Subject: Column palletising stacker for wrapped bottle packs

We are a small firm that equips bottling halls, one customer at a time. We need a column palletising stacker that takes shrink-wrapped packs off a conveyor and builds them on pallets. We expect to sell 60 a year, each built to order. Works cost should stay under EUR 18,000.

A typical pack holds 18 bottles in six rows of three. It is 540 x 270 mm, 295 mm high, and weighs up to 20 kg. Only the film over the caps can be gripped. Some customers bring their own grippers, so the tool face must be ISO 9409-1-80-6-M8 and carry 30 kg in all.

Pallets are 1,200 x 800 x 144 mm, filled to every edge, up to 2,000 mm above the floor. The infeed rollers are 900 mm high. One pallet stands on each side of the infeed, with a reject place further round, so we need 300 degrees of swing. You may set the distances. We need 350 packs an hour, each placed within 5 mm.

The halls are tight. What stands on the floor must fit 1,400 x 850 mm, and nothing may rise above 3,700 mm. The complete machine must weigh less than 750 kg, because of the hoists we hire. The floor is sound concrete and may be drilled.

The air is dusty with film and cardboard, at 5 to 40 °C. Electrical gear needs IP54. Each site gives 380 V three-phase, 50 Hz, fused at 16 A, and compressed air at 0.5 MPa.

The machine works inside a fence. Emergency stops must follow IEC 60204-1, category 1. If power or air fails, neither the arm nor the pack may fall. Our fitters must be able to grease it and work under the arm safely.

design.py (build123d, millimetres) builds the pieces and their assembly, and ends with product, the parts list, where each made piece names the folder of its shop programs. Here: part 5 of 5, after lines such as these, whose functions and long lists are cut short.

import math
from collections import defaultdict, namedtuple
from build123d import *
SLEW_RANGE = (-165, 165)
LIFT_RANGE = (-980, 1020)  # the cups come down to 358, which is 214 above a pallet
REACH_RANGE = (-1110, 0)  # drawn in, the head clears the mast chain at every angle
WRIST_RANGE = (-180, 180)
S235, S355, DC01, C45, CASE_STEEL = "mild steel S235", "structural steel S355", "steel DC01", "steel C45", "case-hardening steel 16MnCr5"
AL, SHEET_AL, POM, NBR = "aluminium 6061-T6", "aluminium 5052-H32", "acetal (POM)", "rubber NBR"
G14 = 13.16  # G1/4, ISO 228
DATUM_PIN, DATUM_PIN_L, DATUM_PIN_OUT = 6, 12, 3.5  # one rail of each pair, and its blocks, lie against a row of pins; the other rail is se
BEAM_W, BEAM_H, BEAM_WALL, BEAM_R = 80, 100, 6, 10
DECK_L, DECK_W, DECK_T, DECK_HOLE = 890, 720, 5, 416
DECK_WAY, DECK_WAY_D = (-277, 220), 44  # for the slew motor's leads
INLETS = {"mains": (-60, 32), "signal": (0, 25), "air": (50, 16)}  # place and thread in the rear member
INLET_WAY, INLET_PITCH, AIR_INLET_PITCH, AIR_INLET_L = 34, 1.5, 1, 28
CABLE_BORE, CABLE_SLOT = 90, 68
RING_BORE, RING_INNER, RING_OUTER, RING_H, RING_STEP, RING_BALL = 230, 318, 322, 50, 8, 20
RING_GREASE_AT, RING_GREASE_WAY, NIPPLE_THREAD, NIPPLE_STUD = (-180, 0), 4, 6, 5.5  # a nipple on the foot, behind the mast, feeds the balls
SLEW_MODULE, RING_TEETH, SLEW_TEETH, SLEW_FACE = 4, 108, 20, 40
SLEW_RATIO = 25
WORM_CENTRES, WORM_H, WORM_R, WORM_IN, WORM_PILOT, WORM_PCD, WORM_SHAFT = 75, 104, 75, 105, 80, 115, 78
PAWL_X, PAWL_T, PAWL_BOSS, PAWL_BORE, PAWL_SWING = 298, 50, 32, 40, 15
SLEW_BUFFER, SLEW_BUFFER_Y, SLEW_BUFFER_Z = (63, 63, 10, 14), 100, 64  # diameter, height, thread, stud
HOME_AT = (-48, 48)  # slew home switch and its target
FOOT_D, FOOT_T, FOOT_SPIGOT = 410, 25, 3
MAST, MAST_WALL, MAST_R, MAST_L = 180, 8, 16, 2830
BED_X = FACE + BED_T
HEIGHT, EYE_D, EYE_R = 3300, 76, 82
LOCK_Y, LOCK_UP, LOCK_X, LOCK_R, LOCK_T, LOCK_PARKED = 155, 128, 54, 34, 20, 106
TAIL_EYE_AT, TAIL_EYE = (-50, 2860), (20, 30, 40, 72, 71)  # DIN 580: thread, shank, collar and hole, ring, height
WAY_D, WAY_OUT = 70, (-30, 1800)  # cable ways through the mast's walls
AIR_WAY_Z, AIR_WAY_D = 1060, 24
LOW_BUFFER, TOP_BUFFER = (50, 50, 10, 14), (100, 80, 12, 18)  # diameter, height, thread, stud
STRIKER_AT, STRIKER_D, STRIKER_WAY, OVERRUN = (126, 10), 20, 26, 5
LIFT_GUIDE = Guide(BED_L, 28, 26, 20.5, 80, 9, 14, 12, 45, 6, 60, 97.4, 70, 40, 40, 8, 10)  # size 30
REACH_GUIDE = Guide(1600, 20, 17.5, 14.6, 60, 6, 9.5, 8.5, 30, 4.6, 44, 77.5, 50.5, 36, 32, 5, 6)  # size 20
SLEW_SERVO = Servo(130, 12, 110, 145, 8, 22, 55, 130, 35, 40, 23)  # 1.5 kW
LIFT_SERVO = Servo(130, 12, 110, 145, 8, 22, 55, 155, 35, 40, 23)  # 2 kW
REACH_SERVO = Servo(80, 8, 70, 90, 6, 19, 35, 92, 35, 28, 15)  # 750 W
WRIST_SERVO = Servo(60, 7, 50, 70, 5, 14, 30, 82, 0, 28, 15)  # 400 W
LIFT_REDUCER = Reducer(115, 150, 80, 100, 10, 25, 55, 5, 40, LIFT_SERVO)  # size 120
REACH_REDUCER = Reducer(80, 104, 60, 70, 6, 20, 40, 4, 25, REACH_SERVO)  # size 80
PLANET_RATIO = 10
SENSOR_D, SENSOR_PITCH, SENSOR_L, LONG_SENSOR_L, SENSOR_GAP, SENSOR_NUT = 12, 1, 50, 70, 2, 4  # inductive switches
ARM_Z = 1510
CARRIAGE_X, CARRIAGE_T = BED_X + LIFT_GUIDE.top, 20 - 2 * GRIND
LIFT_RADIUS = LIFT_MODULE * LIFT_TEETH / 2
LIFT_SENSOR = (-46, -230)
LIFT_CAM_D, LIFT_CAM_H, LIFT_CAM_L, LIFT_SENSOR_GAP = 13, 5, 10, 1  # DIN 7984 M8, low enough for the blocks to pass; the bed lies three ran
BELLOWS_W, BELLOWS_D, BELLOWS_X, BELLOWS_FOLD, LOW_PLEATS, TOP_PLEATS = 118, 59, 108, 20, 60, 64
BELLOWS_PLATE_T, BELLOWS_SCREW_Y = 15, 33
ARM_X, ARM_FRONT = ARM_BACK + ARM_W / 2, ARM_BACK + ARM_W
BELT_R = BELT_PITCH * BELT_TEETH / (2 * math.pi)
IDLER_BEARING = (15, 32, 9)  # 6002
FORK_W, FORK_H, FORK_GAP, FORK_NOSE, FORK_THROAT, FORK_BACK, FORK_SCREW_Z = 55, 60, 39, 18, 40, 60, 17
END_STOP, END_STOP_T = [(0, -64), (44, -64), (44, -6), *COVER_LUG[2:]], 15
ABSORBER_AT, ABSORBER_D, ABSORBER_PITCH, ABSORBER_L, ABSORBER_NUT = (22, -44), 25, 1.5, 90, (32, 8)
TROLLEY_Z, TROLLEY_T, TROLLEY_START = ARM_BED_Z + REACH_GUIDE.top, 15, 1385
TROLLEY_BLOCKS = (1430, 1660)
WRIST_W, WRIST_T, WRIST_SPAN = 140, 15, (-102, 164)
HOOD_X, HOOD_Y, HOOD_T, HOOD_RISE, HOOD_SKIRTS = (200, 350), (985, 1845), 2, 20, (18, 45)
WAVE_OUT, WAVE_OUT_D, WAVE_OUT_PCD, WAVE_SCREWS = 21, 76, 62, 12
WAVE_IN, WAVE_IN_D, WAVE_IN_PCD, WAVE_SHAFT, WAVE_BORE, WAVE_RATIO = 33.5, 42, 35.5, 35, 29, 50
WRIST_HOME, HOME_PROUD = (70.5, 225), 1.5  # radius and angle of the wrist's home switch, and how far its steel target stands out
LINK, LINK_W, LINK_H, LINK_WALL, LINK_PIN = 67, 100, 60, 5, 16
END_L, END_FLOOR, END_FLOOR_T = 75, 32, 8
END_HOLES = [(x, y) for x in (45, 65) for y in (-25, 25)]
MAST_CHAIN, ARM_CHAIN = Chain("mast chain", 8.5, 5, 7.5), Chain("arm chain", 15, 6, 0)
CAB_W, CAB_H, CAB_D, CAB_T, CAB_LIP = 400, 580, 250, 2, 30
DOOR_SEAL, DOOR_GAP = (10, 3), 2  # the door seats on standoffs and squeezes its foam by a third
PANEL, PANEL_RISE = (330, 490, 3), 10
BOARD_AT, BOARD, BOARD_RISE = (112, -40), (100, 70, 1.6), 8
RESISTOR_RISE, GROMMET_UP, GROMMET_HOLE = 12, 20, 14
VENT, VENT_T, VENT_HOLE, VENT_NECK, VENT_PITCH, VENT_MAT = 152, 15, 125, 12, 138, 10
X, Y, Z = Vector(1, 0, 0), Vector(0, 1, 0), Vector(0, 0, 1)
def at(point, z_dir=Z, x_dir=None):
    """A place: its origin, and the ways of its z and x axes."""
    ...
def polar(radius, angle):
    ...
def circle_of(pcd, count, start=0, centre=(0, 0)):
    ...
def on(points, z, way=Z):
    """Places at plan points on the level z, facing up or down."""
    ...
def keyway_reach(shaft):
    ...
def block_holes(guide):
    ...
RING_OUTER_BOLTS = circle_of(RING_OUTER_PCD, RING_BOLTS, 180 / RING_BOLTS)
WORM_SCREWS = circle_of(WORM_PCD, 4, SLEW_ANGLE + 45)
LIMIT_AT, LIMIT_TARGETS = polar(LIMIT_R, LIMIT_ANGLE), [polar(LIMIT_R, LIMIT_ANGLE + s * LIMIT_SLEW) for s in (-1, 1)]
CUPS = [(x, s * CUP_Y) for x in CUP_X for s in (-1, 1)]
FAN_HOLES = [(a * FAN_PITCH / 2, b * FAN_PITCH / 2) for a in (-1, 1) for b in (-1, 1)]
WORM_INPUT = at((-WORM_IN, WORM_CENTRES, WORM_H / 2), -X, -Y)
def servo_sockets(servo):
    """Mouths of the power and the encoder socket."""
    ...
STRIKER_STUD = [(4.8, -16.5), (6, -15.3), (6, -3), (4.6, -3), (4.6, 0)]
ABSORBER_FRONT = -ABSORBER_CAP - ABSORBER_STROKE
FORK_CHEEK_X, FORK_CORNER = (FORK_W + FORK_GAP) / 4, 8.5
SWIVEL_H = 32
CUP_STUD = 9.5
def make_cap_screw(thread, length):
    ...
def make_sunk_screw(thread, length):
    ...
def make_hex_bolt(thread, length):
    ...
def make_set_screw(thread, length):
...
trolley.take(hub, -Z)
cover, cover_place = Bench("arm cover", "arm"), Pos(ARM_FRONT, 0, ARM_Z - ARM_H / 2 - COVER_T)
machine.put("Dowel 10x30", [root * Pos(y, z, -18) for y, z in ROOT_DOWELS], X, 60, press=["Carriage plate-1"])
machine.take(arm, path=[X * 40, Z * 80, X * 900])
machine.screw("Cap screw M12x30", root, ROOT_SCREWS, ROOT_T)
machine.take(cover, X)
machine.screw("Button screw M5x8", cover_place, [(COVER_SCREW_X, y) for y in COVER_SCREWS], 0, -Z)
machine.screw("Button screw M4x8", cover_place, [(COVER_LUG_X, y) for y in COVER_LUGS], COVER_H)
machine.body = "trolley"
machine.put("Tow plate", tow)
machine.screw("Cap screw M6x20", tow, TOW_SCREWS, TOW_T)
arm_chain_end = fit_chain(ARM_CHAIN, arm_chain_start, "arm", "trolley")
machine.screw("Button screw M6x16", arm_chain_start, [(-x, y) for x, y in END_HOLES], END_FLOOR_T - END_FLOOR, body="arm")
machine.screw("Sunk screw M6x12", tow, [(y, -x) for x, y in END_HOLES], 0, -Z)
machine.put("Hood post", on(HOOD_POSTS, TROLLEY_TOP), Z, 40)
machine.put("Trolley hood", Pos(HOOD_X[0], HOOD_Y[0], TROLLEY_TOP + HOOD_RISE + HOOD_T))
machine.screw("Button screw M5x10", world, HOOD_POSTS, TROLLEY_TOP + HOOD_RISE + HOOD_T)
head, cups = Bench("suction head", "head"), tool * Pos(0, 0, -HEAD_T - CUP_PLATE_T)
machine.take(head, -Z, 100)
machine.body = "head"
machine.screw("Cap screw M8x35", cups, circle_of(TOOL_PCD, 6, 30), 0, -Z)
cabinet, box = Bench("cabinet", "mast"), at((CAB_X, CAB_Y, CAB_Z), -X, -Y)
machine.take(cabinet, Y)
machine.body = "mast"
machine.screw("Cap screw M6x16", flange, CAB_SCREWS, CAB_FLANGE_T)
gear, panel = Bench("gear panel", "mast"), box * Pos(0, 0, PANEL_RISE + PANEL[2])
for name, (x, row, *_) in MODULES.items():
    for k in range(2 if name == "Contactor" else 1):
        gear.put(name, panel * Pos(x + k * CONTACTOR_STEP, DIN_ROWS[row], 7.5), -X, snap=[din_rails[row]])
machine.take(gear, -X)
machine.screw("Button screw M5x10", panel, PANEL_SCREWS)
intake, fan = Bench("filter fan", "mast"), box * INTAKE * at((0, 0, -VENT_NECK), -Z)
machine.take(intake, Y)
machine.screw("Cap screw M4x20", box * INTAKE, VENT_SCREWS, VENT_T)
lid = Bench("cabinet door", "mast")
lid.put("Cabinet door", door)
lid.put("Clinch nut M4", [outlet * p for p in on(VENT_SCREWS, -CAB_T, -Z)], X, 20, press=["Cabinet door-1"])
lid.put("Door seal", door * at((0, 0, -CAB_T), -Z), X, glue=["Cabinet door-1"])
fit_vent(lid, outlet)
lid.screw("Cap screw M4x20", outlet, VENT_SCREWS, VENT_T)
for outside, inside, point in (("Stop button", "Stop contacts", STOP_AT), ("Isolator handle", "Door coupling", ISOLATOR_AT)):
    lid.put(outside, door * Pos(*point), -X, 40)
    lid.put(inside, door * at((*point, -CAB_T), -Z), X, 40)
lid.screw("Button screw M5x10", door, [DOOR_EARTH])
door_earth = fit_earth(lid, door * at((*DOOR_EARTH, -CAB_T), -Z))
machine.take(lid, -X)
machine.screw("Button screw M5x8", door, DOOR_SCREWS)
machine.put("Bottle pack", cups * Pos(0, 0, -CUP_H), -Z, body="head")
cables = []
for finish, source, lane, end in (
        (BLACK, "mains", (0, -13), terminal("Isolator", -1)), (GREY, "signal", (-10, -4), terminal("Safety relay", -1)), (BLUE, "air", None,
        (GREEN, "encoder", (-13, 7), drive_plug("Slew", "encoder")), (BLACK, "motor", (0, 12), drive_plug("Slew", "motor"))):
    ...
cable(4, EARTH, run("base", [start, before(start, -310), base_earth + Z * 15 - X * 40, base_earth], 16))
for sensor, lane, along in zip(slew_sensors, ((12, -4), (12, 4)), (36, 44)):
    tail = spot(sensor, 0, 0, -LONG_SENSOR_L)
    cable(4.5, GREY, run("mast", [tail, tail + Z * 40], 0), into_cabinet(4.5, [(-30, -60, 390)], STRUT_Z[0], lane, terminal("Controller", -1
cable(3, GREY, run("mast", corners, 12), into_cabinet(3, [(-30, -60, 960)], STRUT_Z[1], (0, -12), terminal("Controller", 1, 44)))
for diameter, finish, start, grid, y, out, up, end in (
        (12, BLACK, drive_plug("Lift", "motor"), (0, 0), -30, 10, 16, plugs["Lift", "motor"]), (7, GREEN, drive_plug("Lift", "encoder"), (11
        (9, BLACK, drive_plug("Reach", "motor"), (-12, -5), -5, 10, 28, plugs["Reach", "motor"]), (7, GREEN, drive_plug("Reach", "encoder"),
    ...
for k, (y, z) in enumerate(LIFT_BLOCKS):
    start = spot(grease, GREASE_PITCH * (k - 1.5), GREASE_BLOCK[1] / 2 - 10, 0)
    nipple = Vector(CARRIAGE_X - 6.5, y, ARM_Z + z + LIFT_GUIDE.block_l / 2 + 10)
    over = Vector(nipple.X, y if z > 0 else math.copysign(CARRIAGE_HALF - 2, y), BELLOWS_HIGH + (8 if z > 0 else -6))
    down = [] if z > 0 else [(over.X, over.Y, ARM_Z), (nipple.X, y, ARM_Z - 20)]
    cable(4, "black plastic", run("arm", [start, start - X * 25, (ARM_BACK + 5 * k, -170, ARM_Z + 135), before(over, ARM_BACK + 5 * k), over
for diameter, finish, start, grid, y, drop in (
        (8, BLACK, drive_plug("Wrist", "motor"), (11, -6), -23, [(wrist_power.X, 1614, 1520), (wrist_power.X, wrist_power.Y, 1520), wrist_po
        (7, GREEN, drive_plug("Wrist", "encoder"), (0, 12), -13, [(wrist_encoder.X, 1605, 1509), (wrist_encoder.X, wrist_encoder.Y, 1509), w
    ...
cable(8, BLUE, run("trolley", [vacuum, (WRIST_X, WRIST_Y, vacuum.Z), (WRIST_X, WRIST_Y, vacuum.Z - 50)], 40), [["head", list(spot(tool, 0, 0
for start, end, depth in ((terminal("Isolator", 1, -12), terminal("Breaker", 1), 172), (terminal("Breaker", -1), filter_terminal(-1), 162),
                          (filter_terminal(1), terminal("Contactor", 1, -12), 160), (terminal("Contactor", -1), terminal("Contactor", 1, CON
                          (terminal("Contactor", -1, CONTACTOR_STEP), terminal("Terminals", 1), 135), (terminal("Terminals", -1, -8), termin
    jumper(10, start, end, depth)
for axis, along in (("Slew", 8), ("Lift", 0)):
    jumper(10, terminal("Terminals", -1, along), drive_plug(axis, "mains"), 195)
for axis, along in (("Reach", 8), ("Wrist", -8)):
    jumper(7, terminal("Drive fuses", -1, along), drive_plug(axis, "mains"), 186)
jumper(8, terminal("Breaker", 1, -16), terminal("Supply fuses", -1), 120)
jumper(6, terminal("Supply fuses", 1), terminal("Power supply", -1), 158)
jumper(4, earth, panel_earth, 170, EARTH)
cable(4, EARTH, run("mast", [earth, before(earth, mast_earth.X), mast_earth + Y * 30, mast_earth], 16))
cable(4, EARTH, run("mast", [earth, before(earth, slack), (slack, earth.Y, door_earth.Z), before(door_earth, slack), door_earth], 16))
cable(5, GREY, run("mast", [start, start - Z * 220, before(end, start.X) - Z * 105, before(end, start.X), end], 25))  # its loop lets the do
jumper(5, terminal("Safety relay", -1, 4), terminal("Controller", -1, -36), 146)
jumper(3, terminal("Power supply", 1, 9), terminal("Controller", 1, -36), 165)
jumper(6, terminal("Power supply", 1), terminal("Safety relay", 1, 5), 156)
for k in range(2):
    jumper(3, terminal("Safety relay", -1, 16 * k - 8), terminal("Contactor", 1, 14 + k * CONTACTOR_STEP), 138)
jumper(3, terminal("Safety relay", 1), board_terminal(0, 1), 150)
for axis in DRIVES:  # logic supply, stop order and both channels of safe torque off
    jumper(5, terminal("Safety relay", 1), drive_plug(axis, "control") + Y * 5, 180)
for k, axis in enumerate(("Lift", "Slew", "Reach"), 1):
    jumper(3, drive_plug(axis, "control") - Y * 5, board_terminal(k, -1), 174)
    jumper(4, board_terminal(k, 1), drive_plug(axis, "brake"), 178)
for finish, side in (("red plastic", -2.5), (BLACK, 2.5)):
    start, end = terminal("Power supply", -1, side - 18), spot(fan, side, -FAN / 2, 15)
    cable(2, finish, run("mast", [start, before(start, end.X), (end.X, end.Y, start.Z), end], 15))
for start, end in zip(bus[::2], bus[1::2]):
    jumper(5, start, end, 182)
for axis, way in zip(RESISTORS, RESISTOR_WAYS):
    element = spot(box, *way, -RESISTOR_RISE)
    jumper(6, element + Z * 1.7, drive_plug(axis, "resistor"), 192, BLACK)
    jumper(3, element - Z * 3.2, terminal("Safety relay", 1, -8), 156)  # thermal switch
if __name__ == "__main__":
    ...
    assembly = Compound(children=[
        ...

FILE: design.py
        *placed("Cap screw M3x6", make_cap_screw(3, 6)),  # Cap screw M3x6
        *placed("Cap screw M3x16", make_cap_screw(3, 16)),  # Cap screw M3x16
        *placed("Cap screw M4x20", make_cap_screw(4, 20)),  # Cap screw M4x20
        *placed("Cap screw M4x35", make_cap_screw(4, 35)),  # Cap screw M4x35
        *placed("Cap screw M5x12", make_cap_screw(5, 12)),  # Cap screw M5x12
        *placed("Cap screw M5x16", make_cap_screw(5, 16)),  # Cap screw M5x16
        *placed("Cap screw M5x20", make_cap_screw(5, 20)),  # Cap screw M5x20
        *placed("Cap screw M5x25", make_cap_screw(5, 25)),  # Cap screw M5x25
        *placed("Cap screw M6x16", make_cap_screw(6, 16)),  # Cap screw M6x16
        *placed("Cap screw M6x20", make_cap_screw(6, 20)),  # Cap screw M6x20
        *placed("Cap screw M6x30", make_cap_screw(6, 30)),  # Cap screw M6x30
        *placed("Cap screw M6x40", make_cap_screw(6, 40)),  # Cap screw M6x40
        *placed("Cap screw M6x55", make_cap_screw(6, 55)),  # Cap screw M6x55
        *placed("Cap screw M8x20", make_cap_screw(8, 20)),  # Cap screw M8x20
        *placed("Cap screw M8x25", make_cap_screw(8, 25)),  # Cap screw M8x25
        *placed("Cap screw M8x30", make_cap_screw(8, 30)),  # Cap screw M8x30
        *placed("Cap screw M8x35", make_cap_screw(8, 35)),  # Cap screw M8x35
        *placed("Cap screw M10x25", make_cap_screw(10, 25)),  # Cap screw M10x25
        *placed("Cap screw M12x20", make_cap_screw(12, 20)),  # Cap screw M12x20
        *placed("Cap screw M12x30", make_cap_screw(12, 30)),  # Cap screw M12x30
        *placed("Cap screw M16x45", make_cap_screw(16, 45)),  # Cap screw M16x45
        *placed("Cap screw M20x130", make_cap_screw(20, 130)),  # Cap screw M20x130
        *placed("Hex bolt M8x40", make_hex_bolt(8, 40)),  # Hex bolt M8x40
        *placed("Hex bolt M16x45", make_hex_bolt(16, 45)),  # Hex bolt M16x45
        *placed("Set screw M4x10", make_set_screw(4, 10)),  # Set screw M4x10
        *placed("Sunk screw M5x12", make_sunk_screw(5, 12)),  # Sunk screw M5x12
        *placed("Sunk screw M6x12", make_sunk_screw(6, 12)),  # Sunk screw M6x12
        *placed("Sunk screw M6x20", make_sunk_screw(6, 20)),  # Sunk screw M6x20
        *placed("Sunk screw M8x20", make_sunk_screw(8, 20)),  # Sunk screw M8x20
        *placed("Sunk screw M8x30", make_sunk_screw(8, 30)),  # Sunk screw M8x30
        *placed("Dowel 6x12", make_dowel(DATUM_PIN, DATUM_PIN_L)),  # Dowel 6x12
        *placed("Dowel 10x30", make_dowel(10, 30)),  # Dowel 10x30
        *placed("Dowel 6x45", make_dowel(6, 45)),  # Dowel 6x45
        *placed("Dowel 8x20", make_dowel(8, 20)),  # Dowel 8x20
    ])

    # ---- pieces
    BRONZE, DARK, TAN, PALE, COAL = "#6f6550 paint", "#433e35 paint", "#ab8748 paint", "#b9bb9d paint", "#161616 paint"
    pieces = {name: {"folder": name.lower().replace(" ", "_"), "material": material, "finish": finish} for material, finish, names in (
        (S235, DARK, ["Side beam", "Front member", "Rear member", "Bearing seat", "Drive post", "Slew drive plate", "Carriage plate", "Bellows plate"]),
        (S355, DARK, ["Pawl post", "Stop pawl"]),
        (S235, TAN, ["Deck", "Drive deck", "Deck hatch", "Mast foot"]),
        (S235, BRONZE, ["Mast tube", "Gusset", "Rail bed", "Mast top", "Mast cover", "Lock lug", "Chain anchor", "Cabinet strut", "Cabinet flange", "Root plate",
                        "Arm tube", "Arm bed", "Tail plate", "Tip plate", "Reach motor plate", "End stop", "Cover lug", "Outrigger", "Chain tray", "Chain ramp", "Ramp post"]),
        (S235, PALE, ["Lifting yoke", "Yoke pad"]),
        (DC01, BRONZE, ["Arm cover", "Cover end"]),
        (S235, COAL, ["Mast cap", "Crown"]),
        (DC01, COAL, ["Cabinet shell", "Cabinet end", "Cabinet door"]),
        (DC01, "zinc steel", ["Gear panel", "Sensor angle", "Yoke shim"]),
        (S235, "zinc steel", ["Tow plate", "Wrist motor plate", "End washer", "Slew washer"]),
        (C45, "blackened steel", ["Low striker", "Top striker", "Idler axle", "Idler spacer"]),
        (CASE_STEEL, "blackened steel", ["Slew pinion", "Lift pinion"]),
        (AL, "aluminium", ["Idler fork", "Belt hanger", "Belt clamp", "Motor pillar", "Wrist pulley", "Cup plate"]),
        (AL, BRONZE, ["Trolley plate", "Trolley cheek", "Wrist plate"]),
        (AL, COAL, ["Tool flange"]),
        (AL, "#7d6540 paint", ["Head plate"]),
        (SHEET_AL, "#7d6540 paint", ["Head skirt"]),
        (SHEET_AL, BRONZE, ["Trolley hood", "Wrist guard", "Inner guard"]),
        (POM, "white plastic", ["Hose liner", "Cable saddle"]),
        (NBR, "black rubber", ["Head gasket"]),
        ("FR4", "green plastic", ["Relay board"])) for name in names}
    pieces["Bellows plate"]["threads"] = tapped(12, on([(STRIKER_AT[0] - BELLOWS_X, STRIKER_AT[1])], BELLOWS_PLATE_T), BELLOWS_PLATE_T)
    for name, points, thickness in (("Mast foot", [HOME_AT, LIMIT_AT], FOOT_T), ("Carriage plate", [LIFT_SENSOR], CARRIAGE_T), ("Wrist plate", [polar(*WRIST_HOME)], WRIST_T)):
        pieces[name]["threads"] = [thread(SENSOR_D, (*point, 0), (*point, thickness), pitch=SENSOR_PITCH) for point in points]
    pieces["End stop"]["threads"] = [thread(ABSORBER_D, (*ABSORBER_AT, -END_STOP_T / 2), (*ABSORBER_AT, END_STOP_T / 2), pitch=ABSORBER_PITCH)]
    pieces["Lock lug"]["threads"] = tapped(20, on([(0, 0)], LOCK_T), LOCK_T)
    pieces["Idler fork"]["threads"] = (tapped(8, [at((0, FORK_BACK, s * FORK_SCREW_Z), Y) for s in (-1, 1)], FORK_BACK - FORK_THROAT)
                                       + tapped(4, [at((FORK_CHEEK_X, -FORK_NOSE, 0), -Y)], FORK_NOSE - IDLER_BEARING[0] / 2))
    for name in ("Low striker", "Top striker"):
        pieces[name]["threads"] = [thread(12, (0, 0, -3), (0, 0, STRIKER_STUD[0][1]), male=True)]

    def bought(piece, name, material, finish, grams, threads=(), **words):
        pieces[piece] = {"bought": name, "material": material, "finish": finish, "grams": grams, **({"threads": threads} if threads else {}), **words}

    for piece in places:
        kind, _, size = piece.rpartition(" ")
        standard = {"Cap screw": "ISO4762", "Button screw": "ISO7380", "Sunk screw": "ISO10642", "Hex bolt": "ISO4017", "Set screw": "ISO4026",
                    "Nut": "ISO4032", "Dowel": "ISO2338", "Clinch nut": "CLINCH"}.get(kind)
        if standard:
            pieces[piece] = {"bought": f"{standard} {size}", "finish": "blackened steel" if kind == "Hex bolt" else "zinc steel"}
    pieces["Panel standoff"], pieces["Board standoff"] = {"bought": f"STANDOFF M5x{PANEL_RISE}"}, {"bought": f"STANDOFF M3x{BOARD_RISE}"}
    pieces["Door standoff"] = {"bought": f"STANDOFF M5x{CAB_T + DOOR_GAP}"}
    pieces["Idler bearing inner ring"] = pieces["Idler bearing outer ring"] = {"bought": "BEARING 6002"}
    for axis, servo, name, grams in (
            ("Slew", SLEW_SERVO, "AC servo motor 130 flange, 380 V 1.5 kW, 7.2 N m, 2000 rpm, with 24 V spring brake of 8 N m and 17-bit absolute encoder", (5600, 2000, 400, 1300)),
            ("Lift", LIFT_SERVO, "AC servo motor 130 flange, 380 V 2 kW, 9.5 N m, 2000 rpm, with 24 V spring brake of 20 N m and 17-bit absolute encoder", (6800, 2500, 400, 1300)),
            ("Reach", REACH_SERVO, "AC servo motor 80 flange, 380 V 750 W, 2.4 N m, 3000 rpm, with 24 V spring brake of 2.5 N m and 17-bit absolute encoder", (2100, 750, 200, 550)),
            ("Wrist", WRIST_SERVO, "AC servo motor 60 flange, 380 V 400 W, 1.27 N m, 3000 rpm, with 17-bit absolute encoder", (900, 330, 120))):
        bought(f"{axis} motor case", name, "aluminium", "#242426 paint", grams[0],
               [thread(servo.plug, p.position, spot(p, 0, 0, -8), male=True, pitch=1) for p in servo_sockets(servo)])
        bought(f"{axis} motor rotor", name, "steel", "bright steel", grams[1])
        bought(f"{axis} motor encoder", name, "aluminium", "#3a3532 paint", grams[2])
        if servo.brake:
            bought(f"{axis} motor brake", name, "steel", "zinc steel", grams[3])
    for size, amps, grams in ((23, 28, 110), (15, 12, 35)):
        bought(f"Motor plug M{size}", f"keyed angle plug M{size} x 1, 630 V {amps} A", "zinc", "dark grey paint", grams, [thread(size, (0, 0, 0), (0, 0, -7), pitch=1)])
    for axis, unit, name, grams in (("Lift", LIFT_REDUCER, "planetary reducer size 120, 10 to 1, 120 N m, taper roller output for 6 kN", (4400, 1700, 330)),
                                    ("Reach", REACH_REDUCER, "planetary reducer size 80, 10 to 1, 40 N m, taper roller output for 2.5 kN", (1400, 600, 250))):
        bought(f"{axis} reducer housing", name, "steel", "#33322f paint", grams[0],
               tapped(unit.screw, on(circle_of(unit.pcd, 4, 45), 0, -Z), 18) + tapped(unit.servo.screw, on(circle_of(unit.servo.pcd, 4, 45), unit.length), 16))
        bought(f"{axis} reducer output", name, "steel", "bright steel", grams[1], tapped(8, [at((0, 0, -unit.shaft_l), -Z)], 20))
        bought(f"{axis} reducer input", name, "steel", "bright steel", grams[2])
    name = "servo worm gearbox size 75, 25 to 1, 250 N m rated and 400 peak, low backlash, 40 mm shaft on taper rollers for 10 kN"
    bought("Slew gearbox housing", name, "aluminium", "#57503f paint", 4400,
           tapped(8, on(WORM_SCREWS, 0, -Z) + [WORM_INPUT * p for p in on(circle_of(SLEW_SERVO.pcd, 4, 45), 0)], 16))
    bought("Slew gearbox output", name, "steel", "bright steel", 4600, tapped(8, [at((0, 0, -WORM_SHAFT), -Z)], 20))
    bought("Slew gearbox worm", name, "steel", "bright steel", 700)
    name = "four-point slewing ring bearing 230 x 440 x 50, sealed, outer gear of module 4 and 108 teeth, grease port in its upper face"
    bought("Slewing inner ring", name, "bearing steel", "blackened steel", 11500)
    bought("Slewing gear ring", name, "bearing steel", "blackened steel", 20000, tapped(16, on(RING_OUTER_BOLTS, RING_H), 30))
    for axis, guide, name, grams in (("Lift", LIFT_GUIDE, "profile rail and carriage 30, standard, 2680 long, 38.7 kN", (11980, 880)),
                                     ("Reach", REACH_GUIDE, "profile rail and carriage 20, standard, 1600 long, 17.8 kN", (3540, 300))):
        bought(f"{axis} rail", name, "bearing steel", "ground steel", grams[0])
        bought(f"{axis} block", name, "bearing steel", "ground steel", grams[1], tapped(guide.thread, on(block_holes(guide), guide.top), guide.deep))
    name = "strain wave reducer, hollow unit 25 with output pilot, 50 to 1, 39 N m, bore 29, crossed roller bearing"
    bought("Wrist reducer housing", name, "alloy steel", "grey steel", 1430)
    bought("Wrist reducer output", name, "bearing steel", "bright steel", 420, tapped(4, on(circle_of(WAVE_OUT_PCD, WAVE_SCREWS, 15), -WAVE_OUT, -Z), 8))
    bought("Wrist reducer input", name, "alloy steel", "bright steel", 200, tapped(3, on(circle_of(WAVE_IN_PCD, 6), WAVE_IN), 5))
    bought("Drive pulley", "timing pulley HTD 8M, 24 teeth, 30 mm belt, bore 20, keyway", "aluminium 6061", "aluminium", 230,
           [thread(4, (keyway_reach(REACH_REDUCER.shaft), 0, 0), (BELT_R - 5, 0, 0))])
    bought("Idler", "toothed idler pulley HTD 8M, 24 teeth, 30 mm belt, flanged, seats for two 6002", "aluminium 6061", "aluminium", 185)
    bought("Motor pulley", "timing pulley HTD 5M, 40 teeth, 9 mm belt, bore 14, keyway", "aluminium 6061", "aluminium", 130, [thread(4, (0, 7, 10.5), (0, 20, 10.5))])
    bought("Reach belt", "timing belt HTD 8M, 30 wide, polyurethane with steel cords, 3832 long", "rubber", "#d9d6c0 plastic", 700)
    bought("Wrist belt", "timing belt HTD 5M, 9 wide, endless, 400 long, 80 teeth", "rubber", "black rubber", 14)
    bought("Rack", "gear rack, module 2, 24 x 40, 338 teeth, induction hardened and ground", C45, "blackened steel", 14150)
    bought("Pinion key", "parallel key DIN 6885 A 8 x 7 x 40", "steel", "bright steel", 17)
    bought("Slew key", "parallel key DIN 6885 A 12 x 8 x 63", "steel", "bright steel", 45)
    bought("Pulley key", "parallel key DIN 6885 A 6 x 6 x 25", "steel", "bright steel", 7)
    bought("Shim ring", "shim ring DIN 988 15 x 21 x 1", "steel", "bright steel", 1.3)
    # The low buffer is the harder one: it stops the lift motor short of the slew drive.
    for piece, (diameter, height, size, stud), shore, grams in (("Top buffer", TOP_BUFFER, 70, 760), ("Low buffer", LOW_BUFFER, 90, 160)):
        bought(piece, f"polyurethane buffer {diameter} x {height} between two steel plates, {shore} Shore A, stud M{size}", "polyurethane", "#b8935e plastic" if piece == "Top buffer" else "black plastic", grams,
               [thread(size, (0, 0, 0), (0, 0, -stud), male=True)])
    bought("Slew buffer", "rubber stop buffer 63 x 63 on a steel plate, 70 Shore A, 250 J, stud M10", "rubber", "black rubber", 290,
           [thread(SLEW_BUFFER[2], (0, 0, 0), (0, 0, -SLEW_BUFFER[3]), male=True)])
    bought("Shock absorber", "hydraulic shock absorber M25 x 1.5, stroke 25, 80 J, self-compensating, with cap", "steel", "blackened steel", 300,
           [thread(ABSORBER_D, (0, 0, ABSORBER_FRONT), (0, 0, ABSORBER_FRONT - ABSORBER_L), male=True, pitch=ABSORBER_PITCH)])
    bought("Absorber nut", "lock nut M25 x 1.5, 32 across flats", "steel", "blackened steel", 25, [thread(ABSORBER_D, (0, 0, 0), (0, 0, ABSORBER_NUT[1]), pitch=ABSORBER_PITCH)])
    bought("Eye bolt", "forged lifting eye M20 to DIN 580, zinc-plated", "steel", "zinc steel", 450, [thread(TAIL_EYE[0], (0, 0, 0), (0, 0, -TAIL_EYE[1]), male=True)])
    bought("Grease nipple", "grease nipple DIN 71412 A M6", "steel", "zinc steel", 3, [thread(NIPPLE_THREAD, (0, 0, 0), (0, 0, -NIPPLE_STUD), male=True)])
    bought("Grease block", "grease nipple block, four ways, for 4 mm lines", "aluminium", "aluminium", 310)
    for piece, pleats, shut, drawn_out, grams in (("Low bellows", LOW_PLEATS, 140, 2200, 450), ("Top bellows", TOP_PLEATS, 150, 2340, 480)):
        bought(piece, f"pleated way cover 118 x 59, {pleats} folds with guide frames, {shut} to {drawn_out} long", "fabric", "#1b1d1f plastic", grams)
    name = "cable chain 100 x 60, pitch 67, end brackets with threaded steel bushes and tie combs"
    bought("Chain inner link", name, "PA6-GF30", "#20211d plastic", 110)
    bought("Chain outer link", name, "PA6-GF30", "#20211d plastic", 110)
    bought("Chain fixed end", name, "PA6-GF30", "#20211d plastic", 120)
    bought("Chain moving end", name, "PA6-GF30", "#20211d plastic", 130, tapped(6, on(END_HOLES, END_FLOOR), END_FLOOR_T))
    bought("Low head screw M8x10", "low head socket screw DIN 7984 M8 x 10", "steel", "zinc steel", 8, [thread(8, (0, 0, 0), (0, 0, -LIFT_CAM_L), male=True)])
    for piece, length, sensing, grams in (("Proximity switch", SENSOR_L, 4, 28), ("Long proximity switch", LONG_SENSOR_L, 4, 36), ("Lift proximity switch", LONG_SENSOR_L, 2, 36)):
        bought(piece, f"inductive proximity sensor M12 x 1, {length} long, flush, 24 V, {sensing} mm", "brass", "nickel", grams,
               [thread(SENSOR_D, (0, 0, 0), (0, 0, -length), male=True, pitch=SENSOR_PITCH)])
    bought("Switch nut", "sensor nut M12 x 1, 17 across flats", "brass", "nickel", 4, [thread(SENSOR_D, (0, 0, 0), (0, 0, SENSOR_NUT), pitch=SENSOR_PITCH)])
    bought("Hood post", "hexagon standoff M5 x 20, male-female", "steel", "zinc steel", 8, [thread(5, (0, 0, 0), (0, 0, -8), male=True), *tapped(5, [Pos(0, 0, HOOD_RISE)], 10)])
    name = "bellows suction cup 80 mm, 1.5 folds, soft silicone lip for film, G1/4 male with sealing ring and self-closing flow valve, 170 N"
    bought("Cup fitting", name, "brass", "nickel", 25, [thread(G14, (0, 0, 0), (0, 0, CUP_STUD), male=True)])
    bought("Flow valve", name, "brass", "brass", 3)
    bought("Suction cup", name, "silicone rubber", "translucent white", 36)
    bought("Swivel fitting", "rotary push-in fitting G1/4 with sealing ring, 8 mm tube, vacuum to 10 bar", "brass", "nickel", 35, [thread(G14, (0, 0, 0), (0, 0, -8), male=True)])
    bought("Air inlet", "push-in bulkhead union M16 x 1, 8 mm tube, 10 bar", "brass", "nickel", 30,
           [thread(INLETS["air"][1], (0, 0, 0), (0, 0, -AIR_INLET_L), male=True, pitch=AIR_INLET_PITCH)])
    bought("Vacuum ejector", "compact vacuum ejector, 100 l/min, with 24 V valve, normally open, blow-off valve, non-return valve and vacuum switch", "aluminium", "grey plastic", 240)
    bought("Bottle pack", "shrink-wrapped pack of 18 bottles", "PET", "#d3d9d0 plastic", 20000, prop=True)
    for piece, name, size, grams in (("Mains inlet", "panel connector M32, 5 poles, 400 V 20 A", 32, 120), ("Pendant inlet", "panel connector M25, 19 poles, 24 V", 25, 70)):
        bought(piece, name, "brass", "nickel", grams, [thread(size, (0, 0, 0), (0, 0, -12), male=True, pitch=INLET_PITCH)])
    for axis, power, grams in (("Slew", "1.5 kW", 2100), ("Lift", "2 kW", 2300), ("Reach", "750 W", 1300), ("Wrist", "400 W", 900)):
        bought(f"{axis} servo drive", f"servo amplifier 380 V {power}, EtherCAT, 24 V logic supply, safe torque off and brake output, with plugs", "aluminium", "dark grey plastic", grams)
    for piece, name, finish, grams in (
            ("Controller", "PLC with 4-axis motion control, 24 V, 16 inputs, 16 outputs", "dark grey plastic", 420), ("Safety relay", "safety relay 24 V, two channels, instant and 0.5 s delayed contacts", "yellow plastic", 190),
            ("Power supply", "DIN rail power supply 380 V to 24 V 240 W", "light grey plastic", 900), ("Breaker", "circuit breaker, 3 poles, 400 V C16", "white plastic", 330),
            ("Contactor", "contactor, 3 poles, 400 V 18 A, 24 V coil", "light grey plastic", 480), ("Terminals", "distribution terminal block 400 V 32 A with earth", "grey plastic", 80),
            ("Supply fuses", "fuse terminals, 2 poles, with fuses 6.3 x 32, 500 V 2 A slow", "black plastic", 50),
            ("Drive fuses", "fuse terminals, 3 poles, with fuses 6.3 x 32, 500 V 6 A slow", "black plastic", 75),
            ("Isolator", "main switch for top-hat rail, 3 poles, 400 V 32 A, with 6 mm shaft", "black plastic", 220)):
        bought(piece, name, "PA6", finish, grams)
    bought("Mains filter", "three-phase mains filter 400 V 16 A", "steel", "zinc steel", 800)
    bought("Air regulator", "air service unit G1/4: lockable dump valve, filter-regulator with gauge and drain, pressure switch 24 V, bracket", "aluminium", "dark grey plastic", 560)
    bought("Top-hat rail", "top-hat rail EN 60715 35 x 7.5, 222 long", "steel", "zinc steel", 75)
    bought("Earth lug", "crimp ring terminal M5, 4-6 mm2", "copper", "tin", 2)
    bought("Slew braking resistor", "sealed braking resistor 100 ohm 200 W in a slotted touch guard, with thermal cut-out", "aluminium", "#77777a paint", 380)
    bought("Lift braking resistor", "sealed braking resistor 75 ohm 400 W in a slotted touch guard, with thermal cut-out", "aluminium", "#3e3e42 paint", 690)
    bought("Grommet", f"rubber sealing grommet {GROMMET_HOLE} x {CAB_T} for two leads", "rubber", "black rubber", 1)  # drawn without its membrane
    for piece, hole, wall, grams in (("Panel grommet", GROMMET_HOLE, PANEL[2], 1), ("Inlet grommet", INLET_WAY, BEAM_WALL, 3), ("Deck grommet", DECK_WAY_D, DECK_T, 4),
                                     ("Air grommet", AIR_WAY_D, MAST_WALL, 3), ("Mast grommet", WAY_D, MAST_WALL, 7), ("Foot grommet", CABLE_BORE, FOOT_T, 20)):
        bought(piece, f"open rubber grommet {hole} x {wall}", "rubber", "black rubber", grams)
    bought("Cable clamp", "split strain relief cable clamp, five ways", "PA6", "black plastic", 28)
    bought("Toothed washer", "toothed lock washer DIN 6797 A 5.3", "steel", "zinc steel", 0.25)
    bought("Fan", "axial fan 120 x 120 x 25, 24 V 4 W", "PBT-GF30", "black plastic", 170)
    bought("Fan guard", "wire finger guard 120", "steel", "zinc steel", 35)
    name = "louvred cabinet filter 152 x 152 for a 120 fan, IP54, with seal and G3 mat"
    bought("Vent grille", name, "ABS", "black plastic", 150, tapped(4, on(FAN_HOLES, -VENT_NECK, -Z), VENT_NECK))
    bought("Filter mat", name, "felt", "white plastic", 5)
    bought("Door seal", "self-adhesive EPDM foam strip 10 x 3", "foam", "black rubber", 9)
    barrel = [thread(22, (0, 0, 0), (0, 0, -13), male=True, pitch=1.5)]
    bought("Stop button", "emergency stop button 22 mm, 40 mm head, twist release", "PA6", "red plastic", 28, barrel)
    bought("Isolator handle", "padlockable main switch handle, 22 mm fixing", "PA6", "yellow plastic", 45, barrel)
    ring_nut = [thread(22, (0, 0, 0), (0, 0, 12), pitch=1.5)]
    bought("Stop contacts", "contact block 2 NC with fixing ring, 22 mm", "PA6", "grey plastic", 32, ring_nut)
    bought("Door coupling", "door interlock coupling for a 6 mm shaft, with fixing ring, 22 mm", "PA6", "black plastic", 20, ring_nut)

    # ---- joints
    def joint(name, parent, child, place, way=Z, kind="hinge", **words):
        return {"name": name, "type": kind, "on": parent, "moves": child, "at": list(place.position), "axis": [round(v, 6) for v in way_of(place, way)], **words}

    # Within 840 of the slew axis, and lower than the cabinet's top, the head can meet the cabinet or the base.
    # There the controller limits wrist and lift. Each range is listed as if it ran alone
    joints = [
        joint("slew", "base", "mast", ring * Pos(0, 0, RING_H / 2), range=SLEW_RANGE),
        joint("lift", "mast", "arm", Pos(BED_X, 0, ARM_Z), kind="slide", range=LIFT_RANGE),
        joint("reach", "arm", "trolley", Pos(ARM_X, sum(TROLLEY_BLOCKS) / 2, TROLLEY_Z), Y, "slide", range=REACH_RANGE),
        joint("wrist", "trolley", "head", wrist, range=WRIST_RANGE),
        joint("stop pawl", "base", "stop pawl", pawl, range=(-PAWL_SWING, PAWL_SWING)),
        *[joint(name, parent, name, place) for name, parent, place in (
            ("slew pinion", "base", gearbox), ("slew rotor", "base", gearbox * WORM_INPUT), ("lift pinion", "arm", lift_drive), ("lift rotor", "arm", lift_motor),
            ("reach pulley", "arm", reach_plate), ("reach idler", "arm", idler), ("reach rotor", "arm", reach_plate * Pos(0, 0, -REACH_REDUCER.length)),
            ("wrist input", "trolley", wrist), ("wrist rotor", "trolley", wrist_motor))]]
    loops = []
    for chain, anchor, end, parent in ((MAST_CHAIN, "mast", mast_chain_end, "arm"), (ARM_CHAIN, "arm", arm_chain_end, "trolley")):
        pins, bends = [*links[chain], end], chain_bends(chain)
        for k in range(len(pins) - 1, 0, -1):
            name = f"{chain.name} {k}"
            joints.append(joint(name, parent, name, pins[k], -Y, range=[round(-1 - bends[k]), round(180 / chain.bend + 1 - bends[k])], limp=True))
            parent = name
        loops.append({"between": [parent, anchor], "at": list(pins[0].position), "axis": [round(v, 6) for v in way_of(pins[0], Y)]})

    # One cycle: up from the conveyor, round to the pallet while the radius and the angle are set, down on the stack, up, and back.
    CYCLE = [(0, (0, 0, 0, 0)), (1.2, (0, 670, 0, 0)), (1.4, (-100, 670, -670, 120)), (0.7, (-100, 335, -670, 120)), (0.6, (-100, 600, -670, 120)),
             (1.4, (-10, 400, 0, -60)), (0.8, (0, 0, 0, 0))]
    show = []
    for (_, start), (seconds, end) in zip(CYCLE, CYCLE[1:]):
        count = math.ceil(max(abs(end[k] - start[k]) for k in (1, 2)) / (0.75 * LINK))
        for step in range(1, count + 1):
            move = {name: round(a + (b - a) * step / count, 2) for name, a, b in zip(("slew", "lift", "reach", "wrist"), start, end)}
            for chain, travel in ((MAST_CHAIN, -move["lift"]), (ARM_CHAIN, move["reach"])):
                bends = [round(now - drawn, 3) for now, drawn in zip(chain_bends(chain, travel), chain_bends(chain))]
                move.update({f"{chain.name} {k}": bend for k, bend in enumerate(bends[2:-1], 2)})
            show.append({"move": move, "seconds": round(seconds / count, 3), "steady": True})

    product = {
        "name": "Column palletizing stacker",
        "yearly": 60,
        "pieces": pieces,
        "bodies": dict(bodies),
        "joins": joins,
        "joints": joints,
        "loops": loops,
        "bends": [[f"Slew buffer-{k}", "Stop pawl-1"] for k in (1, 2)],  # one takes the 230 J of the loaded arm at full speed

        "couples": [
            {"follows": "slew pinion", "drive": "slew", "ratio": -RING_TEETH / SLEW_TEETH, "between": ["Slew pinion-1", "Slewing gear ring-1"]},
            {"follows": "slew rotor", "drive": "slew pinion", "ratio": SLEW_RATIO, "between": ["Slew gearbox worm-1", "Slew gearbox output-1"], "unit": True},
            {"follows": "lift pinion", "drive": "lift", "ratio": math.degrees(1 / LIFT_RADIUS), "between": ["Lift pinion-1", "Rack-1"]},
            {"follows": "lift rotor", "drive": "lift pinion", "ratio": PLANET_RATIO, "between": ["Lift reducer input-1", "Lift reducer output-1"], "unit": True},
            {"follows": "reach pulley", "drive": "reach", "ratio": -math.degrees(1 / BELT_R), "between": ["Drive pulley-1", "Belt clamp-1"], "belt": "Reach belt-1"},
            {"follows": "reach idler", "drive": "reach pulley", "between": ["Idler-1", "Drive pulley-1"], "belt": "Reach belt-1"},
            {"follows": "reach rotor", "drive": "reach pulley", "ratio": PLANET_RATIO, "between": ["Reach reducer input-1", "Reach reducer output-1"], "unit": True},
            {"follows": "wrist input", "drive": "wrist", "ratio": -WAVE_RATIO, "between": ["Wrist reducer input-1", "Wrist reducer output-1"], "unit": True},
            {"follows": "wrist rotor", "drive": "wrist input", "between": ["Motor pulley-1", "Wrist pulley-1"], "belt": "Wrist belt-1"}],
        "drives": [
            {"joint": "slew", "by": ["Slew motor case-1", "Slew motor rotor-1"], "rated": 750, "peak": 1300, "speed": 80, "brake": True},
            {"joint": "lift", "by": ["Lift motor case-1", "Lift motor rotor-1"], "rated": 2900, "peak": 6000, "speed": 600, "brake": True},
            {"joint": "reach", "by": ["Reach motor case-1", "Reach motor rotor-1"], "rated": 700, "peak": 1200, "speed": 900, "brake": True},
            {"joint": "wrist", "by": ["Wrist motor case-1", "Wrist motor rotor-1"], "rated": 39, "peak": 98, "speed": 180}],
        "tools": [{"on": "Tool flange-1", "at": list(tool.position), "payload_kg": 30}],
        "slings": [["Low bellows-1", "mast", "arm"], ["Top bellows-1", "mast", "arm"]],
        "cables": cables,
        "order": machine.steps,
        "show": show,
        "stands": False,
        "mounted": beams,  # by four M16 floor anchors, without which it must not run
        "spec": {"grams": 630000,
                 "size": [None, None, HEIGHT], "volts": 380, "watts": 5000,
                 "loads": [{"on": "Tool flange-1", "newtons": 300, "way": [0, 0, -1], "at": list(tool.position)}],
                 "flows": [{"of": "air", "bar": 0.7, "in": list(spot(cups, *CUPS[0], -12)), "out": list(spot(tool, 0, 0, SWIVEL_H)), "bore": 4}]},
    }
